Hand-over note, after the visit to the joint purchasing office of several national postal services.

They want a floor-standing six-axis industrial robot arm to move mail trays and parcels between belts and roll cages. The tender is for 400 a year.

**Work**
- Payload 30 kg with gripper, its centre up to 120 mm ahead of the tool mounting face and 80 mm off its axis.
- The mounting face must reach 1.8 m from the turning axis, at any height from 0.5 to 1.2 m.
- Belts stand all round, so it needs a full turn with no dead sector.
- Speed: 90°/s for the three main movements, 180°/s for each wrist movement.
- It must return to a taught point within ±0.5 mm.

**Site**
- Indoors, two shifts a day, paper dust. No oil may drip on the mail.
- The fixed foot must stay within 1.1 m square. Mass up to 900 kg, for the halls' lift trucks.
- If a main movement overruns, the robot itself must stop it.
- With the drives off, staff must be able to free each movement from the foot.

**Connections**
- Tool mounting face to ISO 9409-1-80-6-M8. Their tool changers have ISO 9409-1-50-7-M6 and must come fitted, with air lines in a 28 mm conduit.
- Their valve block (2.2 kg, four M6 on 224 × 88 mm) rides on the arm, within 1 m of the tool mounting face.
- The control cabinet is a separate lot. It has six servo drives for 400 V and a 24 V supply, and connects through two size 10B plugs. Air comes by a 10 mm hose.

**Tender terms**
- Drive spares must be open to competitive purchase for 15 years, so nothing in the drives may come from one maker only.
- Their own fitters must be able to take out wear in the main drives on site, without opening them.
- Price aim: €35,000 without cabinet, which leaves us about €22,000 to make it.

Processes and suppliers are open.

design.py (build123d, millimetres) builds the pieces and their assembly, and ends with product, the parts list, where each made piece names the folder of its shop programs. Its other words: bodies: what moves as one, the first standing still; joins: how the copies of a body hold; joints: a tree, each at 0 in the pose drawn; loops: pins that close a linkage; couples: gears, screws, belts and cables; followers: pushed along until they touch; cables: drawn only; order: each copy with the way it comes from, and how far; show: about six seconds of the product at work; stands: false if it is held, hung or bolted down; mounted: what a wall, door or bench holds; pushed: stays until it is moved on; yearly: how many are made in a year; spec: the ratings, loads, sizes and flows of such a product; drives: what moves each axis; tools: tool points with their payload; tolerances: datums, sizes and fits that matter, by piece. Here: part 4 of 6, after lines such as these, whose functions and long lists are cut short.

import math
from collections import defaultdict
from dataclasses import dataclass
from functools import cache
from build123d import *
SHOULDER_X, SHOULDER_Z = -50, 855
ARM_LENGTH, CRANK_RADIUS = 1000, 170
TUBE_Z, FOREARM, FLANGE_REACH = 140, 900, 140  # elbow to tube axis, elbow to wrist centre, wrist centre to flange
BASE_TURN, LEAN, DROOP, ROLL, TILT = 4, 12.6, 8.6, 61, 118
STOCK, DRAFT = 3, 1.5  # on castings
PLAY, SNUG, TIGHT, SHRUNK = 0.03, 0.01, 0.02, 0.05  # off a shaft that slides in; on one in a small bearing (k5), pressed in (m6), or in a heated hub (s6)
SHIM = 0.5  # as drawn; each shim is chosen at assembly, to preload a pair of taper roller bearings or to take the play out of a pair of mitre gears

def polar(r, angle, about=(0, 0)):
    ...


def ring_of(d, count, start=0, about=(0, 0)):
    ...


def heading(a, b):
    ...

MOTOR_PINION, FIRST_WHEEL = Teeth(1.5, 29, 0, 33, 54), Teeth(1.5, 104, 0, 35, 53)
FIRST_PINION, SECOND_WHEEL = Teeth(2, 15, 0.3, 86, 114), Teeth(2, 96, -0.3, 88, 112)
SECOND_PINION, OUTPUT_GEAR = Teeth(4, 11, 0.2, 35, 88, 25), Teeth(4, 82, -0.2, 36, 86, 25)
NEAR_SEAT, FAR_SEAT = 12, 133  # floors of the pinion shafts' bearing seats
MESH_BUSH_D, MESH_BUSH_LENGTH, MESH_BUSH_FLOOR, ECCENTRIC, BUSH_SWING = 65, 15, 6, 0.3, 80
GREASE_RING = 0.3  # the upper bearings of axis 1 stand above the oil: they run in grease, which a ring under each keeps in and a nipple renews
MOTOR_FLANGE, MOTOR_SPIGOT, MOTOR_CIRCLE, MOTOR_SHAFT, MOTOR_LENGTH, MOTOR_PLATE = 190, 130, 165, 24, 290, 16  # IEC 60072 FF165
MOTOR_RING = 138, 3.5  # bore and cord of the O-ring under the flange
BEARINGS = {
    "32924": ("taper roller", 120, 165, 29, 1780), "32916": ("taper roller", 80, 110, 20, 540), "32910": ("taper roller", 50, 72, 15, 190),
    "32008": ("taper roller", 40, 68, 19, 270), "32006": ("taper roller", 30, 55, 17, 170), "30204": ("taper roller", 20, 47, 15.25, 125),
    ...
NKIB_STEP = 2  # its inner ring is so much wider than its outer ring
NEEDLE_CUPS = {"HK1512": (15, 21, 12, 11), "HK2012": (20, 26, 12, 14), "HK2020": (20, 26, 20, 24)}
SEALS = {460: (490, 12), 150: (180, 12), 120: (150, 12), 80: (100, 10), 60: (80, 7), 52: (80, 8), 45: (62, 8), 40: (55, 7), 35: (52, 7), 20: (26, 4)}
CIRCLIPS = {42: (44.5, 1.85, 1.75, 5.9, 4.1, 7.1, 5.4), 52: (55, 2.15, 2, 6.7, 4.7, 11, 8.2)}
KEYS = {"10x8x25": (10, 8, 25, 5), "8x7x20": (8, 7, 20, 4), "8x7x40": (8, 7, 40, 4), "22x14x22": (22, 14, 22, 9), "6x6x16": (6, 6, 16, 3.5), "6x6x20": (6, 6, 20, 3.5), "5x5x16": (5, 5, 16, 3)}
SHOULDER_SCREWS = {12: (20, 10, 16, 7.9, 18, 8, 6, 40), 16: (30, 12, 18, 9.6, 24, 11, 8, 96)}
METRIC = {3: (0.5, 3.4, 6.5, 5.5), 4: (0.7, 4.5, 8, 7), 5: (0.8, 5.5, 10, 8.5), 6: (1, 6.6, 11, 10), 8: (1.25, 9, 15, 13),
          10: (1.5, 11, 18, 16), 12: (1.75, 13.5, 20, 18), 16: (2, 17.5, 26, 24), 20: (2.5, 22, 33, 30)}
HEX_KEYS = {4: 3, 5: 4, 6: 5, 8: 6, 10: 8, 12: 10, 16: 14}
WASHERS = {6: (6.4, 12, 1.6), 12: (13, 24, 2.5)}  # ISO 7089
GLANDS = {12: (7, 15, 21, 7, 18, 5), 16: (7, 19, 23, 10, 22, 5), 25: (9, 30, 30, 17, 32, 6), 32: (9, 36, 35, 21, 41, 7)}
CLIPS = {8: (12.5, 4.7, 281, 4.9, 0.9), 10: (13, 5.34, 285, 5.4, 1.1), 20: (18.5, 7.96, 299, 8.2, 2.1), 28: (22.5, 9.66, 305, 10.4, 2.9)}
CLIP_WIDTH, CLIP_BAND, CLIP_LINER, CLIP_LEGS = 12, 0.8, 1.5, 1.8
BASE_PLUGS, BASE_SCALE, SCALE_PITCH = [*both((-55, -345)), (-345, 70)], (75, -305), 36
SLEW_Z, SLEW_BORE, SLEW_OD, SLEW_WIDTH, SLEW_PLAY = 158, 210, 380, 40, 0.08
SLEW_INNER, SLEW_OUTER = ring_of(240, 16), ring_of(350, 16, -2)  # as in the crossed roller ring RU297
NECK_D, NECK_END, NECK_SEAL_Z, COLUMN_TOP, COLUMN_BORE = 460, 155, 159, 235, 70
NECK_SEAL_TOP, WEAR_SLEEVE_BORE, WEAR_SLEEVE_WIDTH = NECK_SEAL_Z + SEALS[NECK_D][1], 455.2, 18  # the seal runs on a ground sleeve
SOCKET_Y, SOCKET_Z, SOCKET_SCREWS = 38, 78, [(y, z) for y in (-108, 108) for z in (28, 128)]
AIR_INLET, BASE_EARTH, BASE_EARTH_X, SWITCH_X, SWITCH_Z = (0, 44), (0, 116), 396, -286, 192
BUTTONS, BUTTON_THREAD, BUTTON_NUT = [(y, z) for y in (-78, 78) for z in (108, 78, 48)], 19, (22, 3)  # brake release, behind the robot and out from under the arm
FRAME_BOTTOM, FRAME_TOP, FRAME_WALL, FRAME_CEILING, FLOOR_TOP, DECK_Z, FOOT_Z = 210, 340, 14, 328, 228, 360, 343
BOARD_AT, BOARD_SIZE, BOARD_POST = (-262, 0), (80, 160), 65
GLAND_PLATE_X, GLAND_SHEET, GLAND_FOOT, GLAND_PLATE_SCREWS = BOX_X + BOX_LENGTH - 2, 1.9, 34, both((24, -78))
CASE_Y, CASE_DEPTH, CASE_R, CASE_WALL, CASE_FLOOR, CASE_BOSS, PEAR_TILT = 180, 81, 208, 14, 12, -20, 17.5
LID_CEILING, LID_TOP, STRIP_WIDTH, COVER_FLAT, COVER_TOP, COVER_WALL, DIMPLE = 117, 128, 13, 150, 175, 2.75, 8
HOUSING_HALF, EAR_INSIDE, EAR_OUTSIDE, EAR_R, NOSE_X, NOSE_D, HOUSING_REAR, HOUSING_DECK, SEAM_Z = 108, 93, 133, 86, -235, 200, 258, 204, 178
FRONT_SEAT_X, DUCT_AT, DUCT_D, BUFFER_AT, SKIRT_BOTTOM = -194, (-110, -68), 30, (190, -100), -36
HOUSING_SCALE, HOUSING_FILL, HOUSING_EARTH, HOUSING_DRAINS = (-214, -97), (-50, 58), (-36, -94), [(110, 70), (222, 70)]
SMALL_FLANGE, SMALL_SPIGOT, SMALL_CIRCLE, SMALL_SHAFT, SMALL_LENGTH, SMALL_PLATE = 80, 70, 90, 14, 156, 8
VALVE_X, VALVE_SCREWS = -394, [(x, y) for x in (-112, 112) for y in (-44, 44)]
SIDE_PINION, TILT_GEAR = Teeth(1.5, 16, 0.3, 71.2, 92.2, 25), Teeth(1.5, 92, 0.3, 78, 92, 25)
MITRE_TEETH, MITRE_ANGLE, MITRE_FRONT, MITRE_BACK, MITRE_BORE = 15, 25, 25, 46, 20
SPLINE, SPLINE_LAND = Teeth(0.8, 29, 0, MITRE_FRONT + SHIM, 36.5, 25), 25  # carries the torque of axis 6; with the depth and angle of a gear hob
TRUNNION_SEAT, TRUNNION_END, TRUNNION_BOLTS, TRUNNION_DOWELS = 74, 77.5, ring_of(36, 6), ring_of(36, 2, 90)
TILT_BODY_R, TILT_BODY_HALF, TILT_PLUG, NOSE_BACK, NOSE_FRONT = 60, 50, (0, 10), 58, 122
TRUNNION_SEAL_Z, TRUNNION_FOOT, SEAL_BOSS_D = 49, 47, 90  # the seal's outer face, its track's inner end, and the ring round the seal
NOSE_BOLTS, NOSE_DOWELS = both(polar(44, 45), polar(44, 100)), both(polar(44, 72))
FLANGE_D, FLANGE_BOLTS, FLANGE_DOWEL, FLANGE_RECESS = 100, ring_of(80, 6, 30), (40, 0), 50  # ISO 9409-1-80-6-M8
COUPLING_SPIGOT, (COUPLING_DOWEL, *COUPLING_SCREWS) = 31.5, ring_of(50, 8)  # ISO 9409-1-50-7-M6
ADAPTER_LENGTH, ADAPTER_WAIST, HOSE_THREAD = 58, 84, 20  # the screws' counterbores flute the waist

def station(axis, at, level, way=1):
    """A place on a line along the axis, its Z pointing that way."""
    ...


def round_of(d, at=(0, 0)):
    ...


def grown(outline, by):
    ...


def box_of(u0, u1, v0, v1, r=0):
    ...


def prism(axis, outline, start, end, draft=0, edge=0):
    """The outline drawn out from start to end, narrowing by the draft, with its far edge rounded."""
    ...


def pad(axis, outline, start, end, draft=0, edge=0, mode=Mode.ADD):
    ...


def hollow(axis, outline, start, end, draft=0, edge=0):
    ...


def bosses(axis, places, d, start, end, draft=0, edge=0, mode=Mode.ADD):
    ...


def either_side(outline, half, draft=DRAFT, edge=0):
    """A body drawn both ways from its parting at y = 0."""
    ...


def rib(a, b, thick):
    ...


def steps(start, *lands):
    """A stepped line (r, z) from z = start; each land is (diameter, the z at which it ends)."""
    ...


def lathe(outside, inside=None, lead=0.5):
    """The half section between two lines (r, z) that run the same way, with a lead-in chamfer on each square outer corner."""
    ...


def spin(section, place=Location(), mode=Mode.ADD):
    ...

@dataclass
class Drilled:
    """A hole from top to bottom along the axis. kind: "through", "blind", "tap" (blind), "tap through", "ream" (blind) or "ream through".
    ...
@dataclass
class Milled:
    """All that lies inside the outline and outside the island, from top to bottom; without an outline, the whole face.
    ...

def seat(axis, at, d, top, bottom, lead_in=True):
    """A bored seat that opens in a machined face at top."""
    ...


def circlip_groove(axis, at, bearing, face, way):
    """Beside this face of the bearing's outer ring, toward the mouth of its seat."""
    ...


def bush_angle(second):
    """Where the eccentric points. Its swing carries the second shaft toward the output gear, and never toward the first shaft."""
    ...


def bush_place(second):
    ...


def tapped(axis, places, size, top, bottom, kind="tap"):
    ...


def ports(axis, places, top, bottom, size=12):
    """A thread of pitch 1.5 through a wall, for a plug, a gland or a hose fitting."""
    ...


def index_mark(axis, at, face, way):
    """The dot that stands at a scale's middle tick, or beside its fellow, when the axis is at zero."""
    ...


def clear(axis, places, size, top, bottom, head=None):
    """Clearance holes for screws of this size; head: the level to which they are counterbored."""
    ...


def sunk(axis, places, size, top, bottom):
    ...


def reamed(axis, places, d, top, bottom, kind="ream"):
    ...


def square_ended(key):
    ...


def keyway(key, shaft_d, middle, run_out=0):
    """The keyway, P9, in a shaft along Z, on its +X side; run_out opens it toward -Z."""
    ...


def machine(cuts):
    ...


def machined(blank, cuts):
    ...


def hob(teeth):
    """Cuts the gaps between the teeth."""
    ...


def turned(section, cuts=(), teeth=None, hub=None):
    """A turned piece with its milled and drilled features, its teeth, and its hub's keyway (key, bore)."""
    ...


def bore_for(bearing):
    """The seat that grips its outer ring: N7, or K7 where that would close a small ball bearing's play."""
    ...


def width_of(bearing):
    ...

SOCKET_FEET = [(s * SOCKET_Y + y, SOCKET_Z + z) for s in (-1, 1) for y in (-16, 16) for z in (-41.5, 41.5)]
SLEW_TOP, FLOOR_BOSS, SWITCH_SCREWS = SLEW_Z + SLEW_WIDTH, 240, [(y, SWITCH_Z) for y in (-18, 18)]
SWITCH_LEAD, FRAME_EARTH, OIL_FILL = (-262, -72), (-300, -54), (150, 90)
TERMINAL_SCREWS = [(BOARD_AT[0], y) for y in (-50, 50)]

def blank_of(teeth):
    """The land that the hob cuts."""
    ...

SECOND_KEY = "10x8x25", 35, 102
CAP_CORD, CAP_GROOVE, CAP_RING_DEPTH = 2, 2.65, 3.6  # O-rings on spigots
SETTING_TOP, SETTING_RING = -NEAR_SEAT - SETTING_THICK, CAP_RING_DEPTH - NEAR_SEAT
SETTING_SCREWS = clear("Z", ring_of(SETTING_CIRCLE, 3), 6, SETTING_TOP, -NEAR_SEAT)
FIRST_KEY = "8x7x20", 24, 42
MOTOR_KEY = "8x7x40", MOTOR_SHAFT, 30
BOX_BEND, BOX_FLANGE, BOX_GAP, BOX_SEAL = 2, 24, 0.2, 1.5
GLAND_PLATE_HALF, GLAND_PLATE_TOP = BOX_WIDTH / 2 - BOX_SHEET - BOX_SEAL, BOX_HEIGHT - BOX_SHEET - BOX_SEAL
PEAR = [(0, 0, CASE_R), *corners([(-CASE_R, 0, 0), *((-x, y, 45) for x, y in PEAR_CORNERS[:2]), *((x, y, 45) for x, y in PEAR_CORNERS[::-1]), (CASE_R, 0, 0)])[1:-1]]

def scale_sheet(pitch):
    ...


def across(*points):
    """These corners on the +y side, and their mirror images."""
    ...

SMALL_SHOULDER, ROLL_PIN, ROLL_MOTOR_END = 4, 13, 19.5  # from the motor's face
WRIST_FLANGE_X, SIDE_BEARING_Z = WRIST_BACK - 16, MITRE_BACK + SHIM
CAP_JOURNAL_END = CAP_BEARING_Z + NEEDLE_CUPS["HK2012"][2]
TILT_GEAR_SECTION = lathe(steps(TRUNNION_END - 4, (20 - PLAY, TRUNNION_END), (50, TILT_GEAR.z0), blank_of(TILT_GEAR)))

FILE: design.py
TILT_GEAR_HOLES = sunk("Z", TRUNNION_BOLTS, 6, TILT_GEAR.z1, TRUNNION_END)
TILT_GEAR_CUTS = [*TILT_GEAR_HOLES, *reamed("Z", TRUNNION_DOWELS, 5, TRUNNION_END, TRUNNION_END + 7)]


def make_tilt_gear():
    return turned(TILT_GEAR_SECTION, TILT_GEAR_CUTS, TILT_GEAR)


SPLINE_END = blank_of(SPLINE), (21, MITRE_BACK - 2)  # the spline, and the neck in which its hob runs out
SPLINE_END_HOLE = tapped("Z", [(0, 0)], 8, SPLINE.z0, SPLINE.z0 + 19)
CROSS_BEARING_END = SIDE_BEARING_Z + width_of("NKIB5905")
FREE_GEAR_SECTION = lathe(steps(SPLINE.z0, *SPLINE_END, (SPLINE_LAND + SNUG, CROSS_BEARING_END), (30, TILT_GEAR.z0), blank_of(TILT_GEAR), (NEEDLE_CUPS["HK2012"][0] - SNUG, CAP_JOURNAL_END - 0.5)))


def splined(blank):
    with BuildPart() as shaft:
        add(blank)
        hob(SPLINE)
    return shaft.part


def make_free_gear():
    return splined(turned(FREE_GEAR_SECTION, SPLINE_END_HOLE, TILT_GEAR))


# ---------------------------------------------------------------- tilt body and tool flange, which points to -X
TILT_ROOM_R = 37
TILT_MOUTH_D, TILT_ROOM_FRONT = 75, 46  # ahead of the cross mitre gear the room is round, so that the nose closes it all round
TILT_ROOM = [(0, 0, TILT_ROOM_R), (-30.5, TILT_ROOM_R - 10, 10), (-30.5, 10 - TILT_ROOM_R, 10)]


@cache
def tilt_body_casting():
    with BuildPart() as body:
        either_side([(0, 0, TILT_BODY_R), (-NOSE_BACK + 3, 44, 7), (-NOSE_BACK + 3, -44, 7)], TILT_BODY_HALF, 1, 5)
        for s in (-1, 1):
            pad("Y", round_of(66), s * (TILT_BODY_HALF - 1), s * (TRUNNION_END + STOCK), 2)
        with BuildPart(mode=Mode.SUBTRACT):
            pad("X", TILT_ROOM, TILT_BODY_R, -TILT_ROOM_FRONT, edge=2)
            pad("Y", [(0, 0, TILT_ROOM_R + 0.5), *((-NOSE_BACK - 10, z * (TILT_ROOM_R + 0.5), 0) for z in (1, -1))], -TILT_BODY_HALF, TILT_BODY_HALF, mode=Mode.INTERSECT)
        hollow("X", round_of(TILT_MOUTH_D), -NOSE_BACK - 5, 3 - TILT_ROOM_FRONT)
    return body.part


TRUNNION_COLLAR = TRUNNION_SEAT - width_of("32910") - SHIM
TILT_BODY_HOLES = clear("X", NOSE_BOLTS, 6, TILT_BODY_R, -NOSE_BACK, head=-NOSE_BACK + 75)
TILT_BODY_CUTS = [
    *(cut for s in (-1, 1) for cut in (Milled("Y", s * (TRUNNION_END + STOCK), s * TRUNNION_END),
                                       Milled("Y", s * TRUNNION_END, s * TRUNNION_FOOT, round_of(SEAL_BOSS_D + 4), round_of(50 + TIGHT), fit=True))),
    seat("Y", (0, 0), 20, TRUNNION_END, TRUNNION_END - 5), *tapped("Y", TRUNNION_BOLTS, 6, TRUNNION_END, TRUNNION_END - 18), *reamed("Y", TRUNNION_DOWELS, 5, TRUNNION_END, TRUNNION_END - 10),
    Drilled("Y", (0, 0), TRUNNION_END - 5, 30, 14),  # the way to the screw of the mitre gear opposite
    seat("Y", (0, 0), bore_for("NKIB5905"), -TRUNNION_END, -SIDE_BEARING_Z - NKIB_STEP), Milled("Y", -SIDE_BEARING_Z - NKIB_STEP, -30, round_of(38)),
    circlip_groove("Y", (0, 0), "NKIB5905", -CROSS_BEARING_END, -1),
    Milled("X", -NOSE_BACK - 5, -NOSE_BACK), *reamed("X", NOSE_DOWELS, 5, -NOSE_BACK, 8 - NOSE_BACK), *TILT_BODY_HOLES,
    *(index_mark("Z", (0, s * (TILT_BODY_HALF - 8)), -s * (TILT_BODY_R - 0.5), -s) for s in (-1, 1)), *ports("Z", [TILT_PLUG], -TILT_BODY_R, 6 - TILT_ROOM_R),
]


def make_tilt_body():
    return machined(tilt_body_casting(), TILT_BODY_CUTS)


TRACK_SEAT = 50 - SNUG
TRUNNION_TRACK = lathe([*steps(TRUNNION_FOOT, (60, TRUNNION_COLLAR - 3)), (28.5, TRUNNION_COLLAR)], steps(TRUNNION_FOOT, (TRACK_SEAT, TRUNNION_COLLAR)))


def make_trunnion_track():
    """A hard, ground ring for the seal, whose lip comes on over a long cone (DIN 3760)."""
    return turned(TRUNNION_TRACK)


# From here on Z points out through the flange.
FLANGE_COLLAR, FLANGE_BACK = 110, FLANGE_REACH - 16
NOSE_SEATS = MITRE_BACK + SHIM + width_of("32006"), FLANGE_COLLAR - width_of("32006")
NOSE_SECTION = lathe(steps(MITRE_BACK + 4, (67, NOSE_BACK), (FLANGE_D, NOSE_FRONT - 14), (FLANGE_D - 4, NOSE_FRONT)),
                     steps(MITRE_BACK + 4, (bore_for("32006"), NOSE_SEATS[0]), (48, NOSE_SEATS[1]), (bore_for("32006"), NOSE_FRONT - SEALS[45][1]), (SEALS[45][0], NOSE_FRONT)))
NOSE_CUTS = [*tapped("Z", NOSE_BOLTS, 6, NOSE_BACK, NOSE_BACK + 17), *reamed("Z", NOSE_DOWELS, 5, NOSE_BACK, NOSE_BACK + 9), index_mark("X", (0, NOSE_FRONT - 4), FLANGE_D / 2 - 2, 1)]
# The end screw draws the mitre gear and its shim against the rear cone, whose seat ends short of them; a small shim under the screw's washer sets the preload.
FLANGE_SECTION = lathe(steps(SPLINE.z0, *SPLINE_END, (SPLINE_LAND + SNUG, MITRE_BACK + SHIM + 1), (30 + TIGHT, FLANGE_COLLAR), (45, FLANGE_BACK), (FLANGE_D, FLANGE_REACH)),
                       steps(SPLINE.z0, (0, FLANGE_REACH - 6), (FLANGE_RECESS, FLANGE_REACH)))
FLANGE_CUTS = [*SPLINE_END_HOLE, *tapped("Z", FLANGE_BOLTS, 8, FLANGE_REACH, FLANGE_BACK, "tap through"), *reamed("Z", [FLANGE_DOWEL], 8, FLANGE_REACH, FLANGE_REACH - 9),
               index_mark("X", (0, FLANGE_BACK + 3), FLANGE_D / 2, 1)]
ADAPTER_END = FLANGE_REACH + ADAPTER_LENGTH
ADAPTER_SECTION = lathe(steps(FLANGE_REACH - 5, (FLANGE_RECESS - PLAY, FLANGE_REACH), (FLANGE_D + 2, FLANGE_REACH + 14), (ADAPTER_WAIST, ADAPTER_END - 14), (FLANGE_D + 10, ADAPTER_END)),
                        steps(FLANGE_REACH - 5, (COUPLING_SPIGOT, ADAPTER_END)), 1)
ADAPTER_HOLES = clear("Z", FLANGE_BOLTS, 8, ADAPTER_END, FLANGE_REACH, head=FLANGE_REACH + 12)
HOSE_PORT = FLANGE_REACH + ADAPTER_LENGTH / 2
ADAPTER_CUTS = [*ADAPTER_HOLES, *tapped("Z", COUPLING_SCREWS, 6, ADAPTER_END, ADAPTER_END - 15), *ports("X", [(0, HOSE_PORT)], ADAPTER_WAIST / 2, 12, HOSE_THREAD),
                *reamed("Z", [FLANGE_DOWEL], 8, FLANGE_REACH, FLANGE_REACH + 9), *reamed("Z", [COUPLING_DOWEL], 6, ADAPTER_END, ADAPTER_END - 9)]


def make_nose():
    return turned(NOSE_SECTION, NOSE_CUTS)


def make_tool_flange():
    return splined(turned(FLANGE_SECTION, FLANGE_CUTS))


def make_tool_adapter():
    return turned(ADAPTER_SECTION, ADAPTER_CUTS)


# ================================================================ bought parts
def hexagon(across_flats):
    return [(*at, 0) for at in ring_of(across_flats / math.cos(math.radians(30)), 6)]


def socket(across_flats, top, depth):
    hollow("Z", hexagon(across_flats), top, top - depth)


@cache
def make_screw(standard, size, length):
    r, head = size / 2, METRIC[size][3] / 2
    shank = [(0, -length), (0.85 * r, -length), (r, 0.15 * r - length)]
    with BuildPart() as screw:
        if standard == "ISO4762":
            spin([*shank, (r, 0), (head, 0), (head, 0.9 * size), (head - 0.1 * size, size), (0, size)])
            socket(HEX_KEYS[size], size, 0.55 * size)
        elif standard == "ISO7380":
            spin([*shank, (r, 0), (0.95 * size, 0), (0.95 * size, 0.08 * size), (0.78 * size, 0.32 * size), (0.42 * size, 0.55 * size), (0, 0.55 * size)])
            socket(HEX_KEYS[size] - 1, 0.55 * size, 0.35 * size)
        else:
            spin([*shank, (r, -0.62 * size), (1.12 * size, 0), (0, 0)])
            socket(HEX_KEYS[size] - 1, 0, 0.4 * size)
    return screw.part


@cache
def make_ring(bore, outside, width):
    """A washer, bush or needle cup, standing on z = 0."""
    return turned(lathe(steps(0, (outside, width)), steps(0, (bore, width)), 0))


@cache
def make_dowel(d, length):
    return turned(lathe(steps(0, (d, length)), lead=d / 10))


def make_shim(bore, outside):
    return make_ring(bore + 0.1, outside - 0.1, SHIM)


def make_o_ring(bore, cord):
    with BuildPart() as ring:
        Torus((bore + cord) / 2, cord / 2)
    return ring.part


def make_nut(size, across_flats, thick):
    with BuildPart() as nut:
        pad("Z", hexagon(across_flats), 0, thick)
        hollow("Z", round_of(size), 0, thick)
    return nut.part


def make_gland(size, thread_length, across_flats, height, bore):
    """A cable gland or a bulkhead fitting, on the panel's face z = 0."""
    with BuildPart() as gland:
        pad("Z", round_of(size), 0, -thread_length)
        pad("Z", hexagon(across_flats), 0, 0.24 * height)
        pad("Z", round_of(0.85 * across_flats), 0.24 * height, 0.3 * height)
        pad("Z", hexagon(across_flats), 0.3 * height, 0.64 * height)
        pad("Z", round_of(0.96 * across_flats), 0.64 * height, height, edge=0.14 * across_flats)
        hollow("Z", round_of(bore), -thread_length, height)
    return gland.part


def make_clip_band(cable_d):
    """The cable runs along Y, and the screw is at +X."""
    reach, end = CLIPS[cable_d][0], CLIPS[cable_d][0] + 6
    loop, bend = cable_d / 2 + CLIP_LINER + CLIP_BAND / 2, 1.5 + CLIP_BAND / 2
    centre, upper = loop + CLIP_BAND / 2, CLIP_LEGS - CLIP_BAND / 2
    fall = math.degrees(math.asin((centre - upper - bend) / (loop + bend)))
    knee = polar(loop + bend, fall)[0]
    with BuildPart() as band:
        with BuildLine(Plane.XZ) as path:
            Line((end, CLIP_BAND / 2), (0, CLIP_BAND / 2))
            CenterArc((0, centre), loop, -90, -270 - fall)
            CenterArc((knee, upper + bend), bend, 180 - fall, 90 + fall)
            Line((knee, upper), (end, upper))
        with BuildSketch(Plane(origin=(end, 0, CLIP_BAND / 2), x_dir=(0, 1, 0), z_dir=(-1, 0, 0))):
            Rectangle(CLIP_WIDTH, CLIP_BAND)
        sweep(path=path.line)
        hollow("Z", round_of(5.3, (reach, 0)), -1, CLIP_LEGS + 1)
        fillet(band.edges().filter_by(Axis.Z).group_by(Axis.X)[-1], 0.4 * CLIP_WIDTH)
    return band.part


def make_clip_liner(cable_d):
    _, run, arc, _, _ = CLIPS[cable_d]
    with BuildPart() as liner:
        with BuildSketch(Plane.YZ) as channel:  # grips the band's edges
            with Locations((0, CLIP_LINER / 2)):
                Rectangle(CLIP_WIDTH + 2.4, 2 * CLIP_BAND + CLIP_LINER)
            with Locations((0, CLIP_BAND / 2)):
                Rectangle(CLIP_WIDTH + 0.1, CLIP_BAND + 0.1, mode=Mode.SUBTRACT)
            with Locations((0, -0.5)):
                Rectangle(CLIP_WIDTH - 4, 1.2, mode=Mode.SUBTRACT)
        extrude(amount=run)
        revolve(channel.sketch, axis=Axis((0, 0, cable_d / 2 + CLIP_LINER + CLIP_BAND), (0, 1, 0)), revolution_arc=arc)
        split(bisect_by=Plane.XY)
    return liner.part


LUG_PALM, LUG_THICK, LUG_TUBE, LUG_BARREL = 10, 1.7, 5.5, 8
LUG_END = 18, 0, LUG_TUBE / 2


def make_earth_lug():
    end, barrel = LUG_END[0], LUG_END[0] - LUG_BARREL
    with BuildPart() as lug:
        pad("Z", round_of(LUG_PALM), 0, LUG_THICK)
        pad("Z", box_of(-0.1, LUG_PALM / 2 + 0.1, -LUG_PALM / 2, LUG_PALM / 2), 0, LUG_THICK)
        for x, width, height, corner in ((LUG_PALM / 2, LUG_PALM, LUG_THICK, 0.2 * LUG_THICK), (barrel, LUG_TUBE, LUG_TUBE, LUG_TUBE / 2 - 0.02)):
            with BuildSketch(Plane.YZ.offset(x)):
                with Locations((0, height / 2)):
                    RectangleRounded(width, height, corner)
        loft()
        pad("X", round_of(LUG_TUBE, LUG_END[1:]), barrel, end)
        hollow("X", round_of(3.8, LUG_END[1:]), end, barrel)
        hollow("Z", round_of(6.4), 0, LUG_THICK)
        hollow("Z", round_of(1.6, (barrel + 1.3, 0)), LUG_TUBE / 2, 1.5 * LUG_TUBE)  # shows that the wire is home
    return lug.part


GROMMET_HOLES = ring_of(16, 4, 45)


def make_grommet():
    with BuildPart() as grommet:
        spin(lathe(steps(-14, (DUCT_D + 1, 0), (DUCT_D + 6, 2)), lead=0.8))
        bosses("Z", GROMMET_HOLES, 10, -14, 2, mode=Mode.SUBTRACT)
    return grommet.part


@cache
def make_key(key):
    width, height, length, _ = KEYS[key]
    with BuildPart() as piece:
        pad("Z", box_of(-length / 2, length / 2, -width / 2, width / 2) if square_ended(key) else rib(((width - length) / 2, 0), ((length - width) / 2, 0), width), 0, height)
    return piece.part


def make_needle_cup(cup):
    bore, outside, width, _ = NEEDLE_CUPS[cup]
    return make_ring(bore + TIGHT + SNUG, outside, width)


def make_circlip(bore):
    groove, _, thick, lug, wide, gap, _ = CIRCLIPS[bore]
    outer, hole = groove / 2, 2.5
    with BuildPart() as ring:
        with BuildSketch():
            Circle(outer)
            with Locations((0, -0.2 * wide)):
                Circle(outer - 0.8 * wide, mode=Mode.SUBTRACT)
            with Locations((0, -outer)):
                Rectangle(gap + 4 * hole, 2 * lug + 1)
                Rectangle(gap, 2 * lug + 2, mode=Mode.SUBTRACT)
            Circle(outer, mode=Mode.INTERSECT)
            with Locations(*((s * (gap / 2 + hole), lug - hole + 0.6 - outer) for s in (-1, 1))):
                Circle(hole / 2, mode=Mode.SUBTRACT)
        extrude(amount=thick)
    return ring.part

@cache
def make_bearing(number, inner):
    """One ring; the inner one carries the balls or taper rollers, the outer one cylindrical rollers. On z = 0 lies a taper roller bearing's cup's back, and an NJ bearing's inner rib."""
    kind, bore, outside, width, _ = BEARINGS[number]
    if kind == "taper roller":
        line = [(0, 0), (0.3, 0), (0.3, 0.12), (0.62, 0.12), (0.85, 0.78), (0.55, 0.88), (0.55, 1), (0, 1)] if inner else [(0.582, 0), (1, 0), (1, 0.78), (0.853, 0.78)]
    elif kind == "cylindrical roller":
        line = [(0, 0), (0.33, 0), (0.33, 0.2), (0.215, 0.2), (0.215, 1), (0, 1)] if inner else [(0.218, 0.205), (0.65, 0.205), (0.65, 0), (1, 0), (1, 1), (0.65, 1), (0.65, 0.795), (0.218, 0.795)]
    else:
        line = [(0, 0), (0.3, 0), (0.3, 0.25), (0.82, 0.35), (0.82, 0.65), (0.3, 0.75), (0.3, 1), (0, 1)] if inner else [(0.75, 0), (1, 0), (1, 1), (0.75, 1), (0.75, 0.67), (0.823, 0.653), (0.823, 0.347), (0.75, 0.33)]
    step = NKIB_STEP * (number.startswith("NKIB") and not inner)
    return turned([((bore + (outside - bore) * a) / 2, max(step, width * b)) for a, b in line])


def make_grease_ring(number):
    """It is clamped behind the inner ring, and its rim runs close over the outer ring's face."""
    _, bore, outside, width, _ = BEARINGS[number]
    line = [(bore / 2 + 0.05, width), (0.2 * bore + 0.31 * outside, width), (outside / 2 - 1, 0.78 * width + 0.1)]
    return turned([*line, (line[-1][0] + GREASE_RING, line[-1][1] + 0.1), *((r + 0.1 * k, z + GREASE_RING) for k, (r, z) in [*enumerate(line[:2])][::-1])])


# Grease nipple M6, DIN 71412 A
GREASE_NIPPLE_D = 6  # thread, major diameter
GREASE_NIPPLE_DEEP = 5.5  # length of the thread
GREASE_NIPPLE_AF = 7  # hexagon, across flats
GREASE_NIPPLE_BODY = 3  # height of the hexagon
GREASE_NIPPLE_ANGLE = 0  # the head's lean from the thread's axis
GREASE_NIPPLE_Z = 3  # height at which the head's axis leaves the thread's
GREASE_NIPPLE_OUT = 0  # along the head's axis to its foot
GREASE_NIPPLE_HEAD = 6.5  # diameter of the head's bead, which the coupler grips


def make_grease_nipple_nipple():
    lean = math.radians(GREASE_NIPPLE_ANGLE)
    along = (math.sin(lean), 0, math.cos(lean))
    with BuildPart() as nipple:
        Cylinder(GREASE_NIPPLE_D / 2, GREASE_NIPPLE_DEEP, align=(Align.CENTER, Align.CENTER, Align.MAX))
        chamfer(nipple.edges().group_by(Axis.Z)[0], 0.6)
        with BuildSketch():
            RegularPolygon(GREASE_NIPPLE_AF / 2, 6, major_radius=False, rotation=30)  # a flat faces +x
        extrude(amount=GREASE_NIPPLE_BODY)
        with BuildSketch(Plane(origin=(0, 0, GREASE_NIPPLE_Z), x_dir=(along[2], 0, -along[0]), z_dir=(0, -1, 0))):  # half the head
            f = GREASE_NIPPLE_OUT
            Polygon((0, 0), (3, 0), (3, f), (2.45, f + 1.4), (2.45, f + 2.8), (GREASE_NIPPLE_HEAD / 2, f + 3.8), (GREASE_NIPPLE_HEAD / 2, f + 4.9), (1.6, f + 7.5), (0, f + 7.5), align=None)
        revolve(axis=Axis((0, 0, GREASE_NIPPLE_Z), along))
        with Locations(Plane(origin=(0, 0, GREASE_NIPPLE_Z), x_dir=(along[2], 0, -along[0]), z_dir=along).offset(GREASE_NIPPLE_OUT + 7.5)):
            Cylinder(1, 1, mode=Mode.SUBTRACT)
            with Locations((0, 0, -0.9)):
                Sphere(0.9)  # the ball that closes it
        with Locations((0, 0, -GREASE_NIPPLE_DEEP)):
            Cylinder(1.25, GREASE_NIPPLE_DEEP + GREASE_NIPPLE_Z, align=(Align.CENTER, Align.CENTER, Align.MIN), mode=Mode.SUBTRACT)
    return nipple.part


SEAL_GRIP = 0.25


@cache
def make_seal(bore):
    """The air side lies on z = 0. Its lip and its jacket are drawn free, into shaft and seat."""
    bore, outside, width = bore - 2 * SEAL_GRIP, SEALS[bore][0] + SEAL_GRIP, SEALS[bore][1]
    line = [(0.93, 0), (1, 0.1), (1, 0.9), (0.93, 1), (0.74, 1), (0.72, 0.28), (0.28, 0.28), (0.3, 0.95), (0.2, 0.95), (0, 0.72), (0.18, 0.28), (0.2, 0)]
    return turned([((bore + (outside - bore) * a) / 2, width * b) for a, b in line])


SLEW_RACE = 297
SLEW_RING_HOLES = clear("Z", SLEW_INNER, 12, SLEW_WIDTH, 0, head=SLEW_WIDTH - 13)


def make_slewing_bearing(inner):
    race = lambda gap: [(SLEW_RACE / 2 + s * gap + out, z) for s, out, z in ((20, 0, 0), (20, 0, 9), (1, 11, SLEW_WIDTH / 2), (20, 0, SLEW_WIDTH - 9), (20, 0, SLEW_WIDTH))]
    if inner:
        return turned(lathe(race(0), steps(0, (SLEW_BORE, SLEW_WIDTH)), 0), SLEW_RING_HOLES)
    return turned(lathe(steps(0, (SLEW_OD, SLEW_WIDTH)), race(0.03), 0), tapped("Z", SLEW_OUTER, 12, SLEW_WIDTH, 0, "tap through"))


# Motors: the mounting face is z = 0 and the shaft points to +Z.
MOTOR_HOLES, SMALL_HOLES = clear("Z", ring_of(MOTOR_CIRCLE, 4, 45), 10, -MOTOR_PLATE, 0), clear("Z", ring_of(SMALL_CIRCLE, 4, 45), 5, -SMALL_PLATE, 0)
MOTOR_BODY, MOTOR_PLUGS, SMALL_PLUG = 128, [(0, 88, z - MOTOR_LENGTH) for z in (48, 20)], (0, 56, 18 - SMALL_LENGTH)


def rotor_line(length, shaft, gap=0):
    """The rotor in its stator, from the brake end to the spigot."""
    return [(r + gap, z - gap * (z < -length / 2) + gap * (-length / 2 < z < 0)) for r, z in steps(0.9 * -length, (2.4 * shaft, -0.1 * length), (shaft + 4, 3))]


def make_main_stator():
    body = lambda less: box_of(less - MOTOR_BODY / 2, MOTOR_BODY / 2 - less, less - MOTOR_BODY / 2, MOTOR_BODY / 2 - less, 44 - less)
    with BuildPart() as stator:
        pad("Z", round_of(MOTOR_FLANGE), 0, -MOTOR_PLATE, edge=2)
        pad("Z", round_of(MOTOR_SPIGOT), 0, 3)
        pad("Z", body(5), -MOTOR_PLATE, -225)
        add([prism("Z", body(0), -z, -z - 8) for z in range(30, 200, 15)])
        pad("Z", round_of(146), -212, -226, edge=3)
        pad("Z", round_of(132), -226, -MOTOR_LENGTH, edge=8)
        bosses("Y", [at[::2] for at in MOTOR_PLUGS], 24, 50, MOTOR_PLUGS[0][1])
        spin(lathe(rotor_line(MOTOR_LENGTH, MOTOR_SHAFT, 0.04), lead=0), mode=Mode.SUBTRACT)
        machine(MOTOR_HOLES)
    return stator.part


MOTOR_END = MOTOR_PINION.z1 - 0.3


def make_main_rotor():
    line = [*rotor_line(MOTOR_LENGTH, MOTOR_SHAFT), *steps(3, (MOTOR_SHAFT + 4, 6), (MOTOR_SHAFT, MOTOR_END))]
    return turned(lathe(line, lead=0), [keyway(*MOTOR_KEY), *tapped("Z", [(0, 0)], 8, MOTOR_END, MOTOR_END - 19)])


@cache
def make_small_stator():
    with BuildPart() as stator:
        pad("Z", box_of(-SMALL_FLANGE / 2, SMALL_FLANGE / 2, -SMALL_FLANGE / 2, SMALL_FLANGE / 2, 5), 0, -SMALL_PLATE)
        pad("Z", round_of(SMALL_SPIGOT), 0, 3)
        pad("Z", round_of(76), -SMALL_PLATE, -SMALL_LENGTH, edge=4)
        pad("Y", round_of(22, SMALL_PLUG[::2]), 30, SMALL_PLUG[1])
        spin(lathe(rotor_line(SMALL_LENGTH, SMALL_SHAFT, 0.04), lead=0), mode=Mode.SUBTRACT)
        machine(SMALL_HOLES)
    return stator.part


def make_small_rotor(pin, end):
    line = [*rotor_line(SMALL_LENGTH, SMALL_SHAFT), *steps(3, (SMALL_SHAFT + 4, SMALL_SHOULDER), (SMALL_SHAFT, end))]
    return turned(lathe(line, lead=0), reamed("X", [(0, pin)], 4, 8, -8, "ream through"))


def make_oil_plug():
    with BuildPart() as plug:
        spin(lathe(steps(-10, (12, 0)), lead=0.9))
        socket(6, 0, 5)
    return plug.part


def make_shoulder_screw(d):
    length, size, thread_length, neck, head_d, head, across_flats, _ = SHOULDER_SCREWS[d]
    with BuildPart() as screw:
        spin(lathe(steps(-thread_length, (size, -3), (neck, 0), (d, length), (head_d, length + head)), lead=0.4))
        socket(across_flats, length + head, 0.6 * head)
    return screw.part


def make_wear_sleeve():
    """The seal's lip comes on over a cone of 20 degrees."""
    return turned([(NECK_D / 2 - 1.5, 0), *steps(4, (NECK_D, WEAR_SLEEVE_WIDTH)), *steps(0, (WEAR_SLEEVE_BORE, WEAR_SLEEVE_WIDTH))[::-1]])


def make_brake_button():
    with BuildPart() as button:
        spin(lathe(steps(-30, (BUTTON_THREAD - 2, -16), (BUTTON_THREAD, 0), (22, 2), (14.5, 2.3))))
        add([prism("Z", box_of(x - 0.25, x + 0.25, -1.4, 1.4), -30, -37) for x in (-4.75, 0, 4.75)])
    return button.part


def make_drain_union():
    _, _, _, height, bore = AIR_UNION
    body = make_gland(*AIR_UNION)
    with BuildPart() as union:
        add(body)
        spin(lathe(steps(4, (bore, height + 6), (bore + 4, height + 10))))  # its blanking plug
    return union.part


DAMPER_SEAT = -13  # its screw's head lies 9 under its face, out of the link's reach


def make_damper():
    return turned(lathe(steps(-34, (40, 0)), steps(-34, (20, DAMPER_SEAT), (13.5, 0)), 1))


def make_buffer():
    return turned([(0, -10), (3, -10), (3, 0), (10, 0), (10, 14), (7, 16), (5, 34), (0, 34)])


STRIP_FREE = STRIP_WIDTH + 2  # the cover's rim squeezes it


def make_edge_strip():
    with BuildPart() as strip:
        pad("Z", grown(PEAR, 1), CASE_DEPTH, CASE_DEPTH + STRIP_FREE)
        hollow("Z", grown(PEAR, -6), CASE_DEPTH, CASE_DEPTH + STRIP_FREE)
    return strip.part


def make_box_seal():
    """A channel on the gland plate's edge, drawn free: the box squeezes its back."""
    half, top, lip, squeeze = GLAND_PLATE_HALF, GLAND_PLATE_TOP, 4, 0.3
    back = BOX_SEAL + squeeze
    with BuildPart() as channel:
        pad("X", across((half + back, 0, 0), (half + back, top + back, BOX_BEND + squeeze)), -GLAND_SHEET - BOX_SEAL, BOX_SEAL)
        hollow("X", box_of(-half, half, 0, top), -GLAND_SHEET, 0)
        hollow("X", box_of(lip - half, half - lip, 0, top - lip), -GLAND_SHEET - BOX_SEAL, BOX_SEAL)
        hollow("X", box_of(-half, half, 0, GLAND_SHEET + BOX_BEND), -GLAND_SHEET - BOX_SEAL, BOX_SEAL)
    return channel.part


def make_standoff():
    with BuildPart() as standoff:
        pad("Z", hexagon(7), 0, BOARD_POST)
        pad("Z", round_of(4), 0, -7.5)
        hollow("Z", round_of(4), BOARD_POST, BOARD_POST - 9)
    return standoff.part


CONNECTOR_HOLES = clear("Z", [(y - SOCKET_Y, z - SOCKET_Z) for y, z in SOCKET_FEET[4:]], 4, 4, 0)


def make_connector():
    with BuildPart() as connector:
        pad("Z", box_of(-21.5, 21.5, -46.5, 46.5, 4), 0, 4)
        pad("Z", box_of(-21.5, 21.5, -36, 36, 6), 4, 29)
        hollow("Z", box_of(-17.5, 17.5, -32, 32, 3), 29, 14)
        bosses("Z", [(x, y) for x in (-9, 0, 9) for y in range(-24, 25, 16)], 2.5, 14, 24)
        machine(CONNECTOR_HOLES)
    return connector.part


TERMINAL_HOLES = clear("Z", [(0, y) for _, y in TERMINAL_SCREWS], 4, 4, 0)


def make_terminal_block():
    with BuildPart() as block:
        pad("Z", box_of(-12, 12, -57, 57, 2), 0, 4)
        add([prism("Y", across((22, 4, 0), (22, 40, 0), (12, 56, 0)), y, y + 9.5) for y in range(-42, 40, 11)])
        machine(TERMINAL_HOLES)
    return block.part


SWITCH_THICK = 30
SWITCH_HOLES = clear("Z", [(y, 0) for y, _ in SWITCH_SCREWS], 4, SWITCH_THICK, 0, head=SWITCH_THICK - 8)


def make_sync_switch():
    return machined(prism("Z", box_of(-26, 26, -14, 22, 3), 0, SWITCH_THICK), SWITCH_HOLES)


VALVE_HOLES = clear("Z", VALVE_SCREWS, 6, 8, 0)


def make_valve_terminal():
    with BuildPart() as valves:
        pad("Z", box_of(-122, 122, -54, 54, 6), 0, 8)
        pad("Z", box_of(-102, 28, -48, 48, 3), 8, 50)
        add([prism("Z", box_of(x, x + 22, -44, 44, 2), 50, 96, edge=1.5) for x in range(-100, 10, 26)])
        add([prism("Y", box_of(x + 2, x + 20, 56, 88, 2), -44, -62) for x in range(-100, 10, 26)])
        bosses("X", [(y, 26) for y in (-24, 0, 24)], 14, -102, -126)
        pad("Z", box_of(40, 100, -32, 32, 8), 8, 72, edge=3)  # pressure regulator, with its knob and gauge
        pad("Z", round_of(36, (70, 0)), 72, 98, 3, 4)
        pad("Y", round_of(42, (70, 50)), -30, -58, edge=2)
        hollow("Y", round_of(34, (70, 50)), -58, -56)
        machine(VALVE_HOLES)
    return valves.part


COUPLING_HOLES = clear("Z", COUPLING_SCREWS, 6, 16, 0, head=7)


def make_tool_coupling():
    line = steps(-6, (22, 10), (36, 16))
    with BuildPart() as coupling:
        spin(lathe(steps(-6, (COUPLING_SPIGOT - PLAY, 0), (FLANGE_D + 6, 16)), line, 1))
        spin(lathe(steps(13, (92, 16)), steps(13, (80, 16)), 0), mode=Mode.SUBTRACT)
        bosses("Z", ring_of(71, 3, 60), 8, 16, 22, 8)
        machine([*COUPLING_HOLES, *reamed("Z", [COUPLING_DOWEL], 6, 0, 8)])
    return coupling.part


ELBOW_RISE, ELBOW_BARB = 34, 30


def make_hose_elbow():
    with BuildPart() as elbow:
        spin(lathe(steps(-13, (HOSE_THREAD, 0), (26, 8), (22, ELBOW_RISE + 12))))
        pad("Y", round_of(28, (0, ELBOW_RISE)), 14, -ELBOW_BARB, edge=1)
        hollow("Z", round_of(15), -13, ELBOW_RISE + 6)
        hollow("Y", round_of(19, (0, ELBOW_RISE)), 9, -ELBOW_BARB)
    return elbow.part


# ================================================================ where each copy goes, in the order of assembly
PLACES, BODIES, JOINS, BOUGHT, JOINTS, COUPLES, LOOPS, DRIVES = defaultdict(list), {"base": []}, [], {}, [], [], [], []
UP, DOWN = (0, 0, 1), (0, 0, -1)


def way(place, direction=UP, length=1):
    """That direction of a place, in the product's frame."""
    return [round(length * v, 5) for v in (place * Pos(*direction)).position - place.position]


def spot(place, *at):
    return [round(v, 4) for v in (place * Pos(*at)).position]


def turn(angle):
    return Rot(0, 0, angle)


FLIP = Rot(180, 0, 0)


def copy_of(name, body, place, joined=None, how="press"):
    PLACES[name].append(place)
    copy = f"{name}-{len(PLACES[name])}"
    BODIES.setdefault(body, []).append(copy)
    if joined:
        JOINS.append([copy, joined, how])
    return copy


def put(name, body, place, start=UP, travel=200, joined=None, how="press"):
    """The step in which one copy, or one at each of several places, comes from that direction of its own."""
    places = place if isinstance(place, list) else [place]
    return {"put": [copy_of(name, body, at, joined, how) for at in places], "from": way(places[0], start), "travel": travel}


def group(name, steps, place, start=UP, travel=300):
    return [{"group": name, "steps": steps}, {"put": ["@" + name], "from": way(place, start), "travel": travel}]


def by_path(step, place, *moves):
    """The step with several straight moves, given in the place's directions."""
    return {"put": step["put"], "path": [way(place, move) for move in moves]}


def last(name):
    return f"{name}-{len(PLACES[name])}"


def buy(name, bought, finish="zinc steel", **more):
    BOUGHT[name] = {"bought": bought, "finish": finish, **more}
    return name


def thread(male, d, start, end, pitch=None):
    return {"male": male, "d": d, "pitch": pitch or METRIC[d][0], "from": list(start), "to": list(end)}


def screws(holes, size, length, body, frame, standard="ISO4762", far=False, travel=None):
    name = buy(f"{SCREW_NAMES[standard]} M{size}x{length}", f"{standard} M{size}x{length}", "blackened steel")
    return put(name, body, [frame * (hole.far_seat if far else hole.seat) for hole in holes], UP, travel or length + 5)


SCREW_NAMES = {"ISO4762": "Cap screw", "ISO7380": "Button screw", "ISO10642": "Countersunk screw"}


def dowels(axis, places, level, toward, d, length, body, frame, into):
    """Dowels whose far end lies at that level and which stand out toward +1 or -1."""
    name = buy(f"Dowel {d}x{length}", f"ISO2338 {d}x{length}", "ground steel")
    return put(name, body, [frame * station(axis, at, level, toward) for at in places], UP, length + 5, into)


def cross_pin(level, start, d, length, body, frame, into):
    return dowels("X", [(0, level)], start, 1, d, length, body, frame, into)


def key(spec, body, frame, into):
    size, shaft_d, middle = spec
    name = buy(f"Key {size}", f"parallel key DIN6885 {'B' if square_ended(size) else 'A'} {size}, 42CrMo4", "bright steel", material="alloy steel 42CrMo4")
    return put(name, body, frame * Location(Plane((shaft_d / 2 - KEYS[size][3], 0, middle), UP, (1, 0, 0))), UP, 15, into)


def bearing(number, place, outer, inner, start=UP, travel=60):
    """outer, inner: the body of that ring and the copy that it is pressed on, or None where that comes later."""
    kind, bore, outside, width, grams = BEARINGS[number]
    copies, inner_share = [], 0.23 if kind == "cylindrical roller" else 0.66  # of the bearing's mass: more where that ring carries the rolling bodies
    for ring, (body, seat_copy), share in (("outer", outer, 1 - inner_share), ("inner", inner, inner_share)):
        name = buy(f"Bearing {number} {ring} ring", f"{kind} bearing {number}, {bore} x {outside} x {width}", "ground steel", material="bearing steel 100Cr6", grams=round(share * grams))
        copies.append(copy_of(name, body, place, seat_copy))
    return {"put": copies, "from": way(place, start), "travel": travel}


def rings_apart(number, place, outer, inner, starts=(UP, DOWN), travel=60):
    """A roller bearing that comes apart: the steps that press its outer ring (cup) into the seat, and its inner ring (cone) onto the shaft."""
    return [{"put": [ring], "from": way(place, start), "travel": travel} for ring, start in zip(bearing(number, place, outer, inner)["put"], starts)]


def needle_cup(cup, body, place, into, start=UP):
    bore, outside, width, grams = NEEDLE_CUPS[cup]
    name = buy(f"Needle bearing {cup}", f"drawn cup needle bearing {cup}, {bore} x {outside} x {width}", "bright steel", material="bearing steel 100Cr6", grams=grams)
    return put(name, body, place, start, 30, into)


def circlip(name, bore, body, place):
    groove, width, thick, *_, grams = CIRCLIPS[bore]
    buy(name, f"bore circlip DIN 472 {bore} x {thick}, groove {groove} x {width}", "blackened steel", material="spring steel", grams=grams, flexible=True)
    return put(name, body, place, UP, 20)


def seal(bore, body, place, into, start=DOWN):
    name = buy(f"Shaft seal {bore}", f"rotary shaft seal DIN3760 {bore} x {SEALS[bore][0]} x {SEALS[bore][1]}, NBR", "black rubber", material="rubber NBR")
    return put(name, body, place, start, 60, into)


def end_screw(size, length, body, place):
    """The large washer and screw that hold a hub on the end of its shaft."""
    name = buy(f"Large washer M{size}", f"large washer ISO7094 M{size}", material="steel")
    return [put(name, body, place, UP, 20), screws([Drilled("Z", (0, 0), END_WASHERS[size][2], 0, size)], size, length, body, place)]


END_WASHERS = {6: (6.6, 22, 2), 8: (9, 28, 3)}


def shoulder_screw(name, d, body, place):
    length, size, thread_length, *_, grams = SHOULDER_SCREWS[d]
    buy(name, f"shoulder screw {d} x {length}, M{size}, ISO 7379, 12.9", "blackened steel", material="alloy steel 12.9", grams=grams, threads=[thread(True, size, (0, 0, -3), (0, 0, -thread_length))])
    return put(name, body, place, UP, length + thread_length + 10)


def oil_plugs(body, places):
    name = buy("Oil plug", "taper screw plug DIN906 M12x1.5, steel, hexagon socket 6", material="steel", grams=7, threads=[thread(True, 12, (0, 0, 0), (0, 0, -10), 1.5)])
    return put(name, body, places, UP, 20)


def washers(size, body, places):
    return put(buy(f"Washer M{size}", f"ISO7089 M{size}", "blackened steel"), body, places, UP, 20)


def shim(bore, outside, body, place, start=UP, travel=40):
    return put(buy(f"Shim {bore}x{outside}", f"shim ring {bore} x {outside} x {SHIM}, steel, DIN 988", "bright steel", material="steel"), body, place, start, travel)


def o_ring(bore, cord, body, place, start=DOWN, travel=12):
    return put(buy(f"O-ring {bore}x{cord}", f"ORING {bore}x{cord}", "black rubber", material="rubber NBR"), body, place, start, travel)


def gland(size, body, place):
    length, _, _, thickest, _, _ = GLANDS[size]
    name = buy(f"Cable gland M{size}", f"cable gland M{size} x 1.5, cable to {thickest} mm, nylon, IP68", "grey plastic", material="PA6", threads=[thread(True, size, (0, 0, 0), (0, 0, -length), 1.5)])
    return put(name, body, place, UP, 20)


def locknut(size, thick, body, places, pitch=1.5, travel=15):
    name = buy(f"Locknut M{size}", f"locknut M{size} x {pitch}, brass", "nickel", material="brass", threads=[thread(False, size, (0, 0, 0), (0, 0, thick), pitch)])
    return put(name, body, [place * FLIP for place in places], UP, travel)


def p_clip(cable_d, body, place, travel=30, length=10):
    reach, _, _, band, liner = CLIPS[cable_d]
    bought = f"P-clip {cable_d} mm, band {CLIP_WIDTH} wide, rubber-lined steel, M5" if cable_d < 20 else f"long-legged cable clamp {cable_d} mm, rubber-lined steel, M5"
    names = buy(f"Clip band {cable_d}", bought, material="zinc steel", grams=band), buy(f"Clip liner {cable_d}", bought, "black rubber", material="rubber", grams=liner, flexible=True)
    return [{"put": [copy_of(name, body, place) for name in names], "from": way(place), "travel": travel}, screws([Drilled("Z", (reach, 0), CLIP_LEGS, 0, 5)], 5, length, body, place, travel=travel)]


def earth_point(body, place, sheet=0):
    """The paint is masked under the lug. In sheet of this thickness, the screw comes from behind and has a nut."""
    lug = put(buy("Earth lug", "bare ring terminal 6 mm2, M6", "tin", material="copper, tinned", grams=2.1), body, place, UP, 20)
    if sheet:
        return [screws([Drilled("Z", (0, 0), -sheet, 0, 6)], 6, 12, body, place), lug, put(buy("Nut M6", "ISO4032 M6"), body, place * Pos(0, 0, LUG_THICK), UP, 20)]
    return [lug, screws([Drilled("Z", (0, 0), LUG_THICK, 0, 6)], 6, 12, body, place)]


def zero_scale(body, place):
    holes = [Drilled("Z", at[:2], 1.52, 0, 4) for at in scale_sheet(SCALE_PITCH)[2]]
    return [put("Zero scale", body, place, UP, 20), screws(holes, 4, 6, body, place, "ISO7380")]


def hinge(name, on, moves, place, **more):
    JOINTS.append({"name": name, "type": "hinge", "on": on, "moves": moves, "at": spot(place, 0, 0, 0), "axis": way(place), **more})


def geared(body, on, place, drive, ratio, between):
    """A body that turns about its place's Z, in mesh with that drive."""
    hinge(body, on, body, place)
    COUPLES.append({"follows": body, "drive": drive, "ratio": ratio, "between": between})


def keyed_across(a, b, place, radius):
    """Two bodies on one axis, each hinged on another link."""
    LOOPS.append({"between": [a, b], "at": spot(place, radius, 0, 0), "axis": way(place)})


def meshed(angle, count, toward, other_count, back=None):
    """The angle of a gear that meshes with one at this angle and lies in that direction from it."""
    return (toward + 180 if back is None else back) + (180 - (angle - toward) * count) / other_count


def drive(joint, stator, rotor, rated, peak, speed, **more):
    DRIVES.append({"joint": joint, "by": [stator, rotor], "rated": rated, "peak": peak, "speed": speed, "brake": True, **more})


ON_X = station("X", (0, 0), 0)
BASE, FRAME, SHOULDER = turn(BASE_TURN), Location(), Pos(SHOULDER_X, 0, SHOULDER_Z)
LOWER_ARM, CRANK = SHOULDER * Rot(0, LEAN, 0), SHOULDER * Rot(0, -DROOP, 0)
LINK, UPPER_ARM = Pos(*spot(CRANK, CRANK_RADIUS, 0, 0)) * Rot(0, LEAN, 0), Pos(*spot(LOWER_ARM, 0, 0, ARM_LENGTH)) * Rot(0, -DROOP, 0)
TUBE = UPPER_ARM * Pos(0, 0, TUBE_Z) * Rot(ROLL, 0, 0)
WRIST = TUBE * Pos(-FOREARM, 0, 0)
TILT_BODY = WRIST * Rot(0, TILT, 0)
FLANGE = TILT_BODY * station("X", (0, 0), 0, -1)


def sideways(frame, side, level=0, at=(0, 0)):
    return frame * station("Y", at, side * level, side)


def case_frame(side):
    return Location(Plane((SHOULDER_X, side * CASE_Y, SHOULDER_Z), (-side, 0, 0), (0, side, 0)))


# ---------------------------------------------------------------- axes 1, 2 and 3
MAIN_MOTOR = "AC servo motor 5 kW, 16 Nm, 30 Nm peak, 3000 rpm, 400 V, with oil-tight shaft, resolver, thermal switch and 24 V brake 25 Nm"
MAIN_RATED, MAIN_PEAK = 2450, 4600  # N m at the joint: ratio 171, efficiency 0.9


def main_train(n, frame, places, output_angle):
    """The places of the second shaft, first shaft and motor shaft, each turned into mesh."""
    angle, before, frames = output_angle, (0, 0), []
    for at, wheel, pinion in zip(places, (OUTPUT_GEAR, SECOND_WHEEL, FIRST_WHEEL), (SECOND_PINION, FIRST_PINION, MOTOR_PINION)):
        angle, before = meshed(angle, wheel.count, heading(before, at), pinion.count), at
        frames.append(frame * Pos(*at) * turn(angle))
    return frames


# Each pinion shaft's key, its bearings, its shim's diameter, and the end from which its wheel goes on
PINION_SHAFTS = {"First": (FIRST_KEY, "30204", 28, DOWN), "Second": (SECOND_KEY, "32006", 42, UP)}
NEAR_END, FAR_END = Pos(0, 0, NEAR_SEAT), Pos(0, 0, FAR_SEAT) * FLIP


def pinion_shaft(stage, n, place, *cones):
    """The group that is built on the bench, where the press can back the shaft: wheel, the shim at its far end, and cones."""
    body, (spec, number, shim_d, wheel_end) = f"{stage.lower()} shaft {n}", PINION_SHAFTS[stage]
    return {"group": body, "steps": [put(f"{stage} shaft", body, place), key(spec, body, place, f"{stage} shaft-{n}"), put(f"{stage} wheel", body, place, wheel_end, 80, f"{stage} shaft-{n}"),
                                     shim(BEARINGS[number][1], shim_d, body, place * Pos(0, 0, FAR_SEAT - width_of(number) - SHIM)), *cones]}


def away_from(other, place, length=1):
    return [round(length * v, 5) for v in (place.position - other.position).normalized()]


def slid_into_mesh(name, place, other, start):
    """A pinion shaft is lowered beside its place, slid sideways until its wheel and the other shaft's overlap, and let down into its cup."""
    return {"put": ["@" + name], "path": [way(place, start, 24), away_from(other, place, 75), way(place, start, 160)]}


def pinion_bearing(stage, n, place, into):
    return rings_apart(PINION_SHAFTS[stage][1], place, ("frame", into), (f"{stage.lower()} shaft {n}", f"{stage} shaft-{n}"))


def bush_at(frame, second, level):
    return frame * Pos(*bush_place(second), level) * turn(bush_angle(second))


def bush_steps(name, n, place):
    """The bush, its cup, and the cone that runs in it."""
    return [put(name, "frame", place, UP, 60), *pinion_bearing("Second", n, place * Pos(ECCENTRIC, 0, 0), last(name))]


def setting_steps(n, place, bush):
    """From outside, once the gearbox is closed. bush: the steps of the setting bush and its cup."""
    bush = [*bush, o_ring(MESH_BUSH_D - 2 * CAP_CORD, CAP_CORD, "frame", place * Pos(0, 0, SETTING_RING), UP, 30)]
    return [put("Setting spindle", "frame", place * Pos(ECCENTRIC, 0, -NEAR_SEAT), DOWN, 160), *group(f"setting bush {n}", bush, place, DOWN, 50),
            washers(6, "frame", [place * hole.seat for hole in SETTING_SCREWS]), screws(SETTING_SCREWS, 6, 20, "frame", place * Pos(0, 0, -WASHERS[6][2]))]


def grease_ring(number, body, place):
    name = buy(f"Grease ring {number}", f"steel sealing ring for taper roller bearing {number} (Nilos type AV), {GREASE_RING} thick", material="zinc steel")
    return put(name, body, place, DOWN, 30)


def main_motor(n, place, shaft):
    """place: its face, with the screws on the diagonals."""
    body = f"motor {n}"
    stator = copy_of(buy("Main motor", MAIN_MOTOR, "black paint", material="aluminium", grams=12000), "frame", place)
    rotor = copy_of(buy("Main motor rotor", MAIN_MOTOR, "bright steel", material="steel", grams=4500, threads=[thread(False, 8, (0, 0, MOTOR_END), (0, 0, MOTOR_END - 19))]), body, shaft)
    steps = [{"put": [stator, rotor]}, key(MOTOR_KEY, body, shaft, rotor), put("Motor pinion", body, shaft, UP, 60), *end_screw(8, 20, body, shaft * Pos(0, 0, MOTOR_PINION.z1))]
    return [o_ring(*MOTOR_RING, "frame", place * Pos(0, 0, MOTOR_RING[1] / 2 - 0.4)), *group(body, steps, place, DOWN, 80), screws(MOTOR_HOLES, 10, 35, "frame", place)]


def main_couples(n, joint, sense, output, second, first, motor):
    """sense: 1 if the output gear turns about the train's +Z, as seen from the frame, when the joint rises."""
    geared(f"second shaft {n}", "frame", second, joint, -sense * OUTPUT_GEAR.count / SECOND_PINION.count, [f"Second shaft-{n}", output])
    geared(f"first shaft {n}", "frame", first, f"second shaft {n}", -SECOND_WHEEL.count / FIRST_PINION.count, [f"First shaft-{n}", f"Second wheel-{n}"])
    geared(f"motor {n}", "frame", motor, f"first shaft {n}", -FIRST_WHEEL.count / MOTOR_PINION.count, [f"Motor pinion-{n}", f"First wheel-{n}"])


AIR_UNION, AIR_UNION_NUT, DRAIN_FITTING = (20, 20, 24, 22, 10), (24, 5), (12, 8, 17, 21, 10)
BASE_LUG, FRAME_LUG = BASE * station("X", BASE_EARTH, BASE_EARTH_X), Pos(*FRAME_EARTH, FRAME_TOP) * turn(90)
HOUSING_LUG = UPPER_ARM * Pos(*HOUSING_EARTH, HOUSING_DECK) * turn(180)
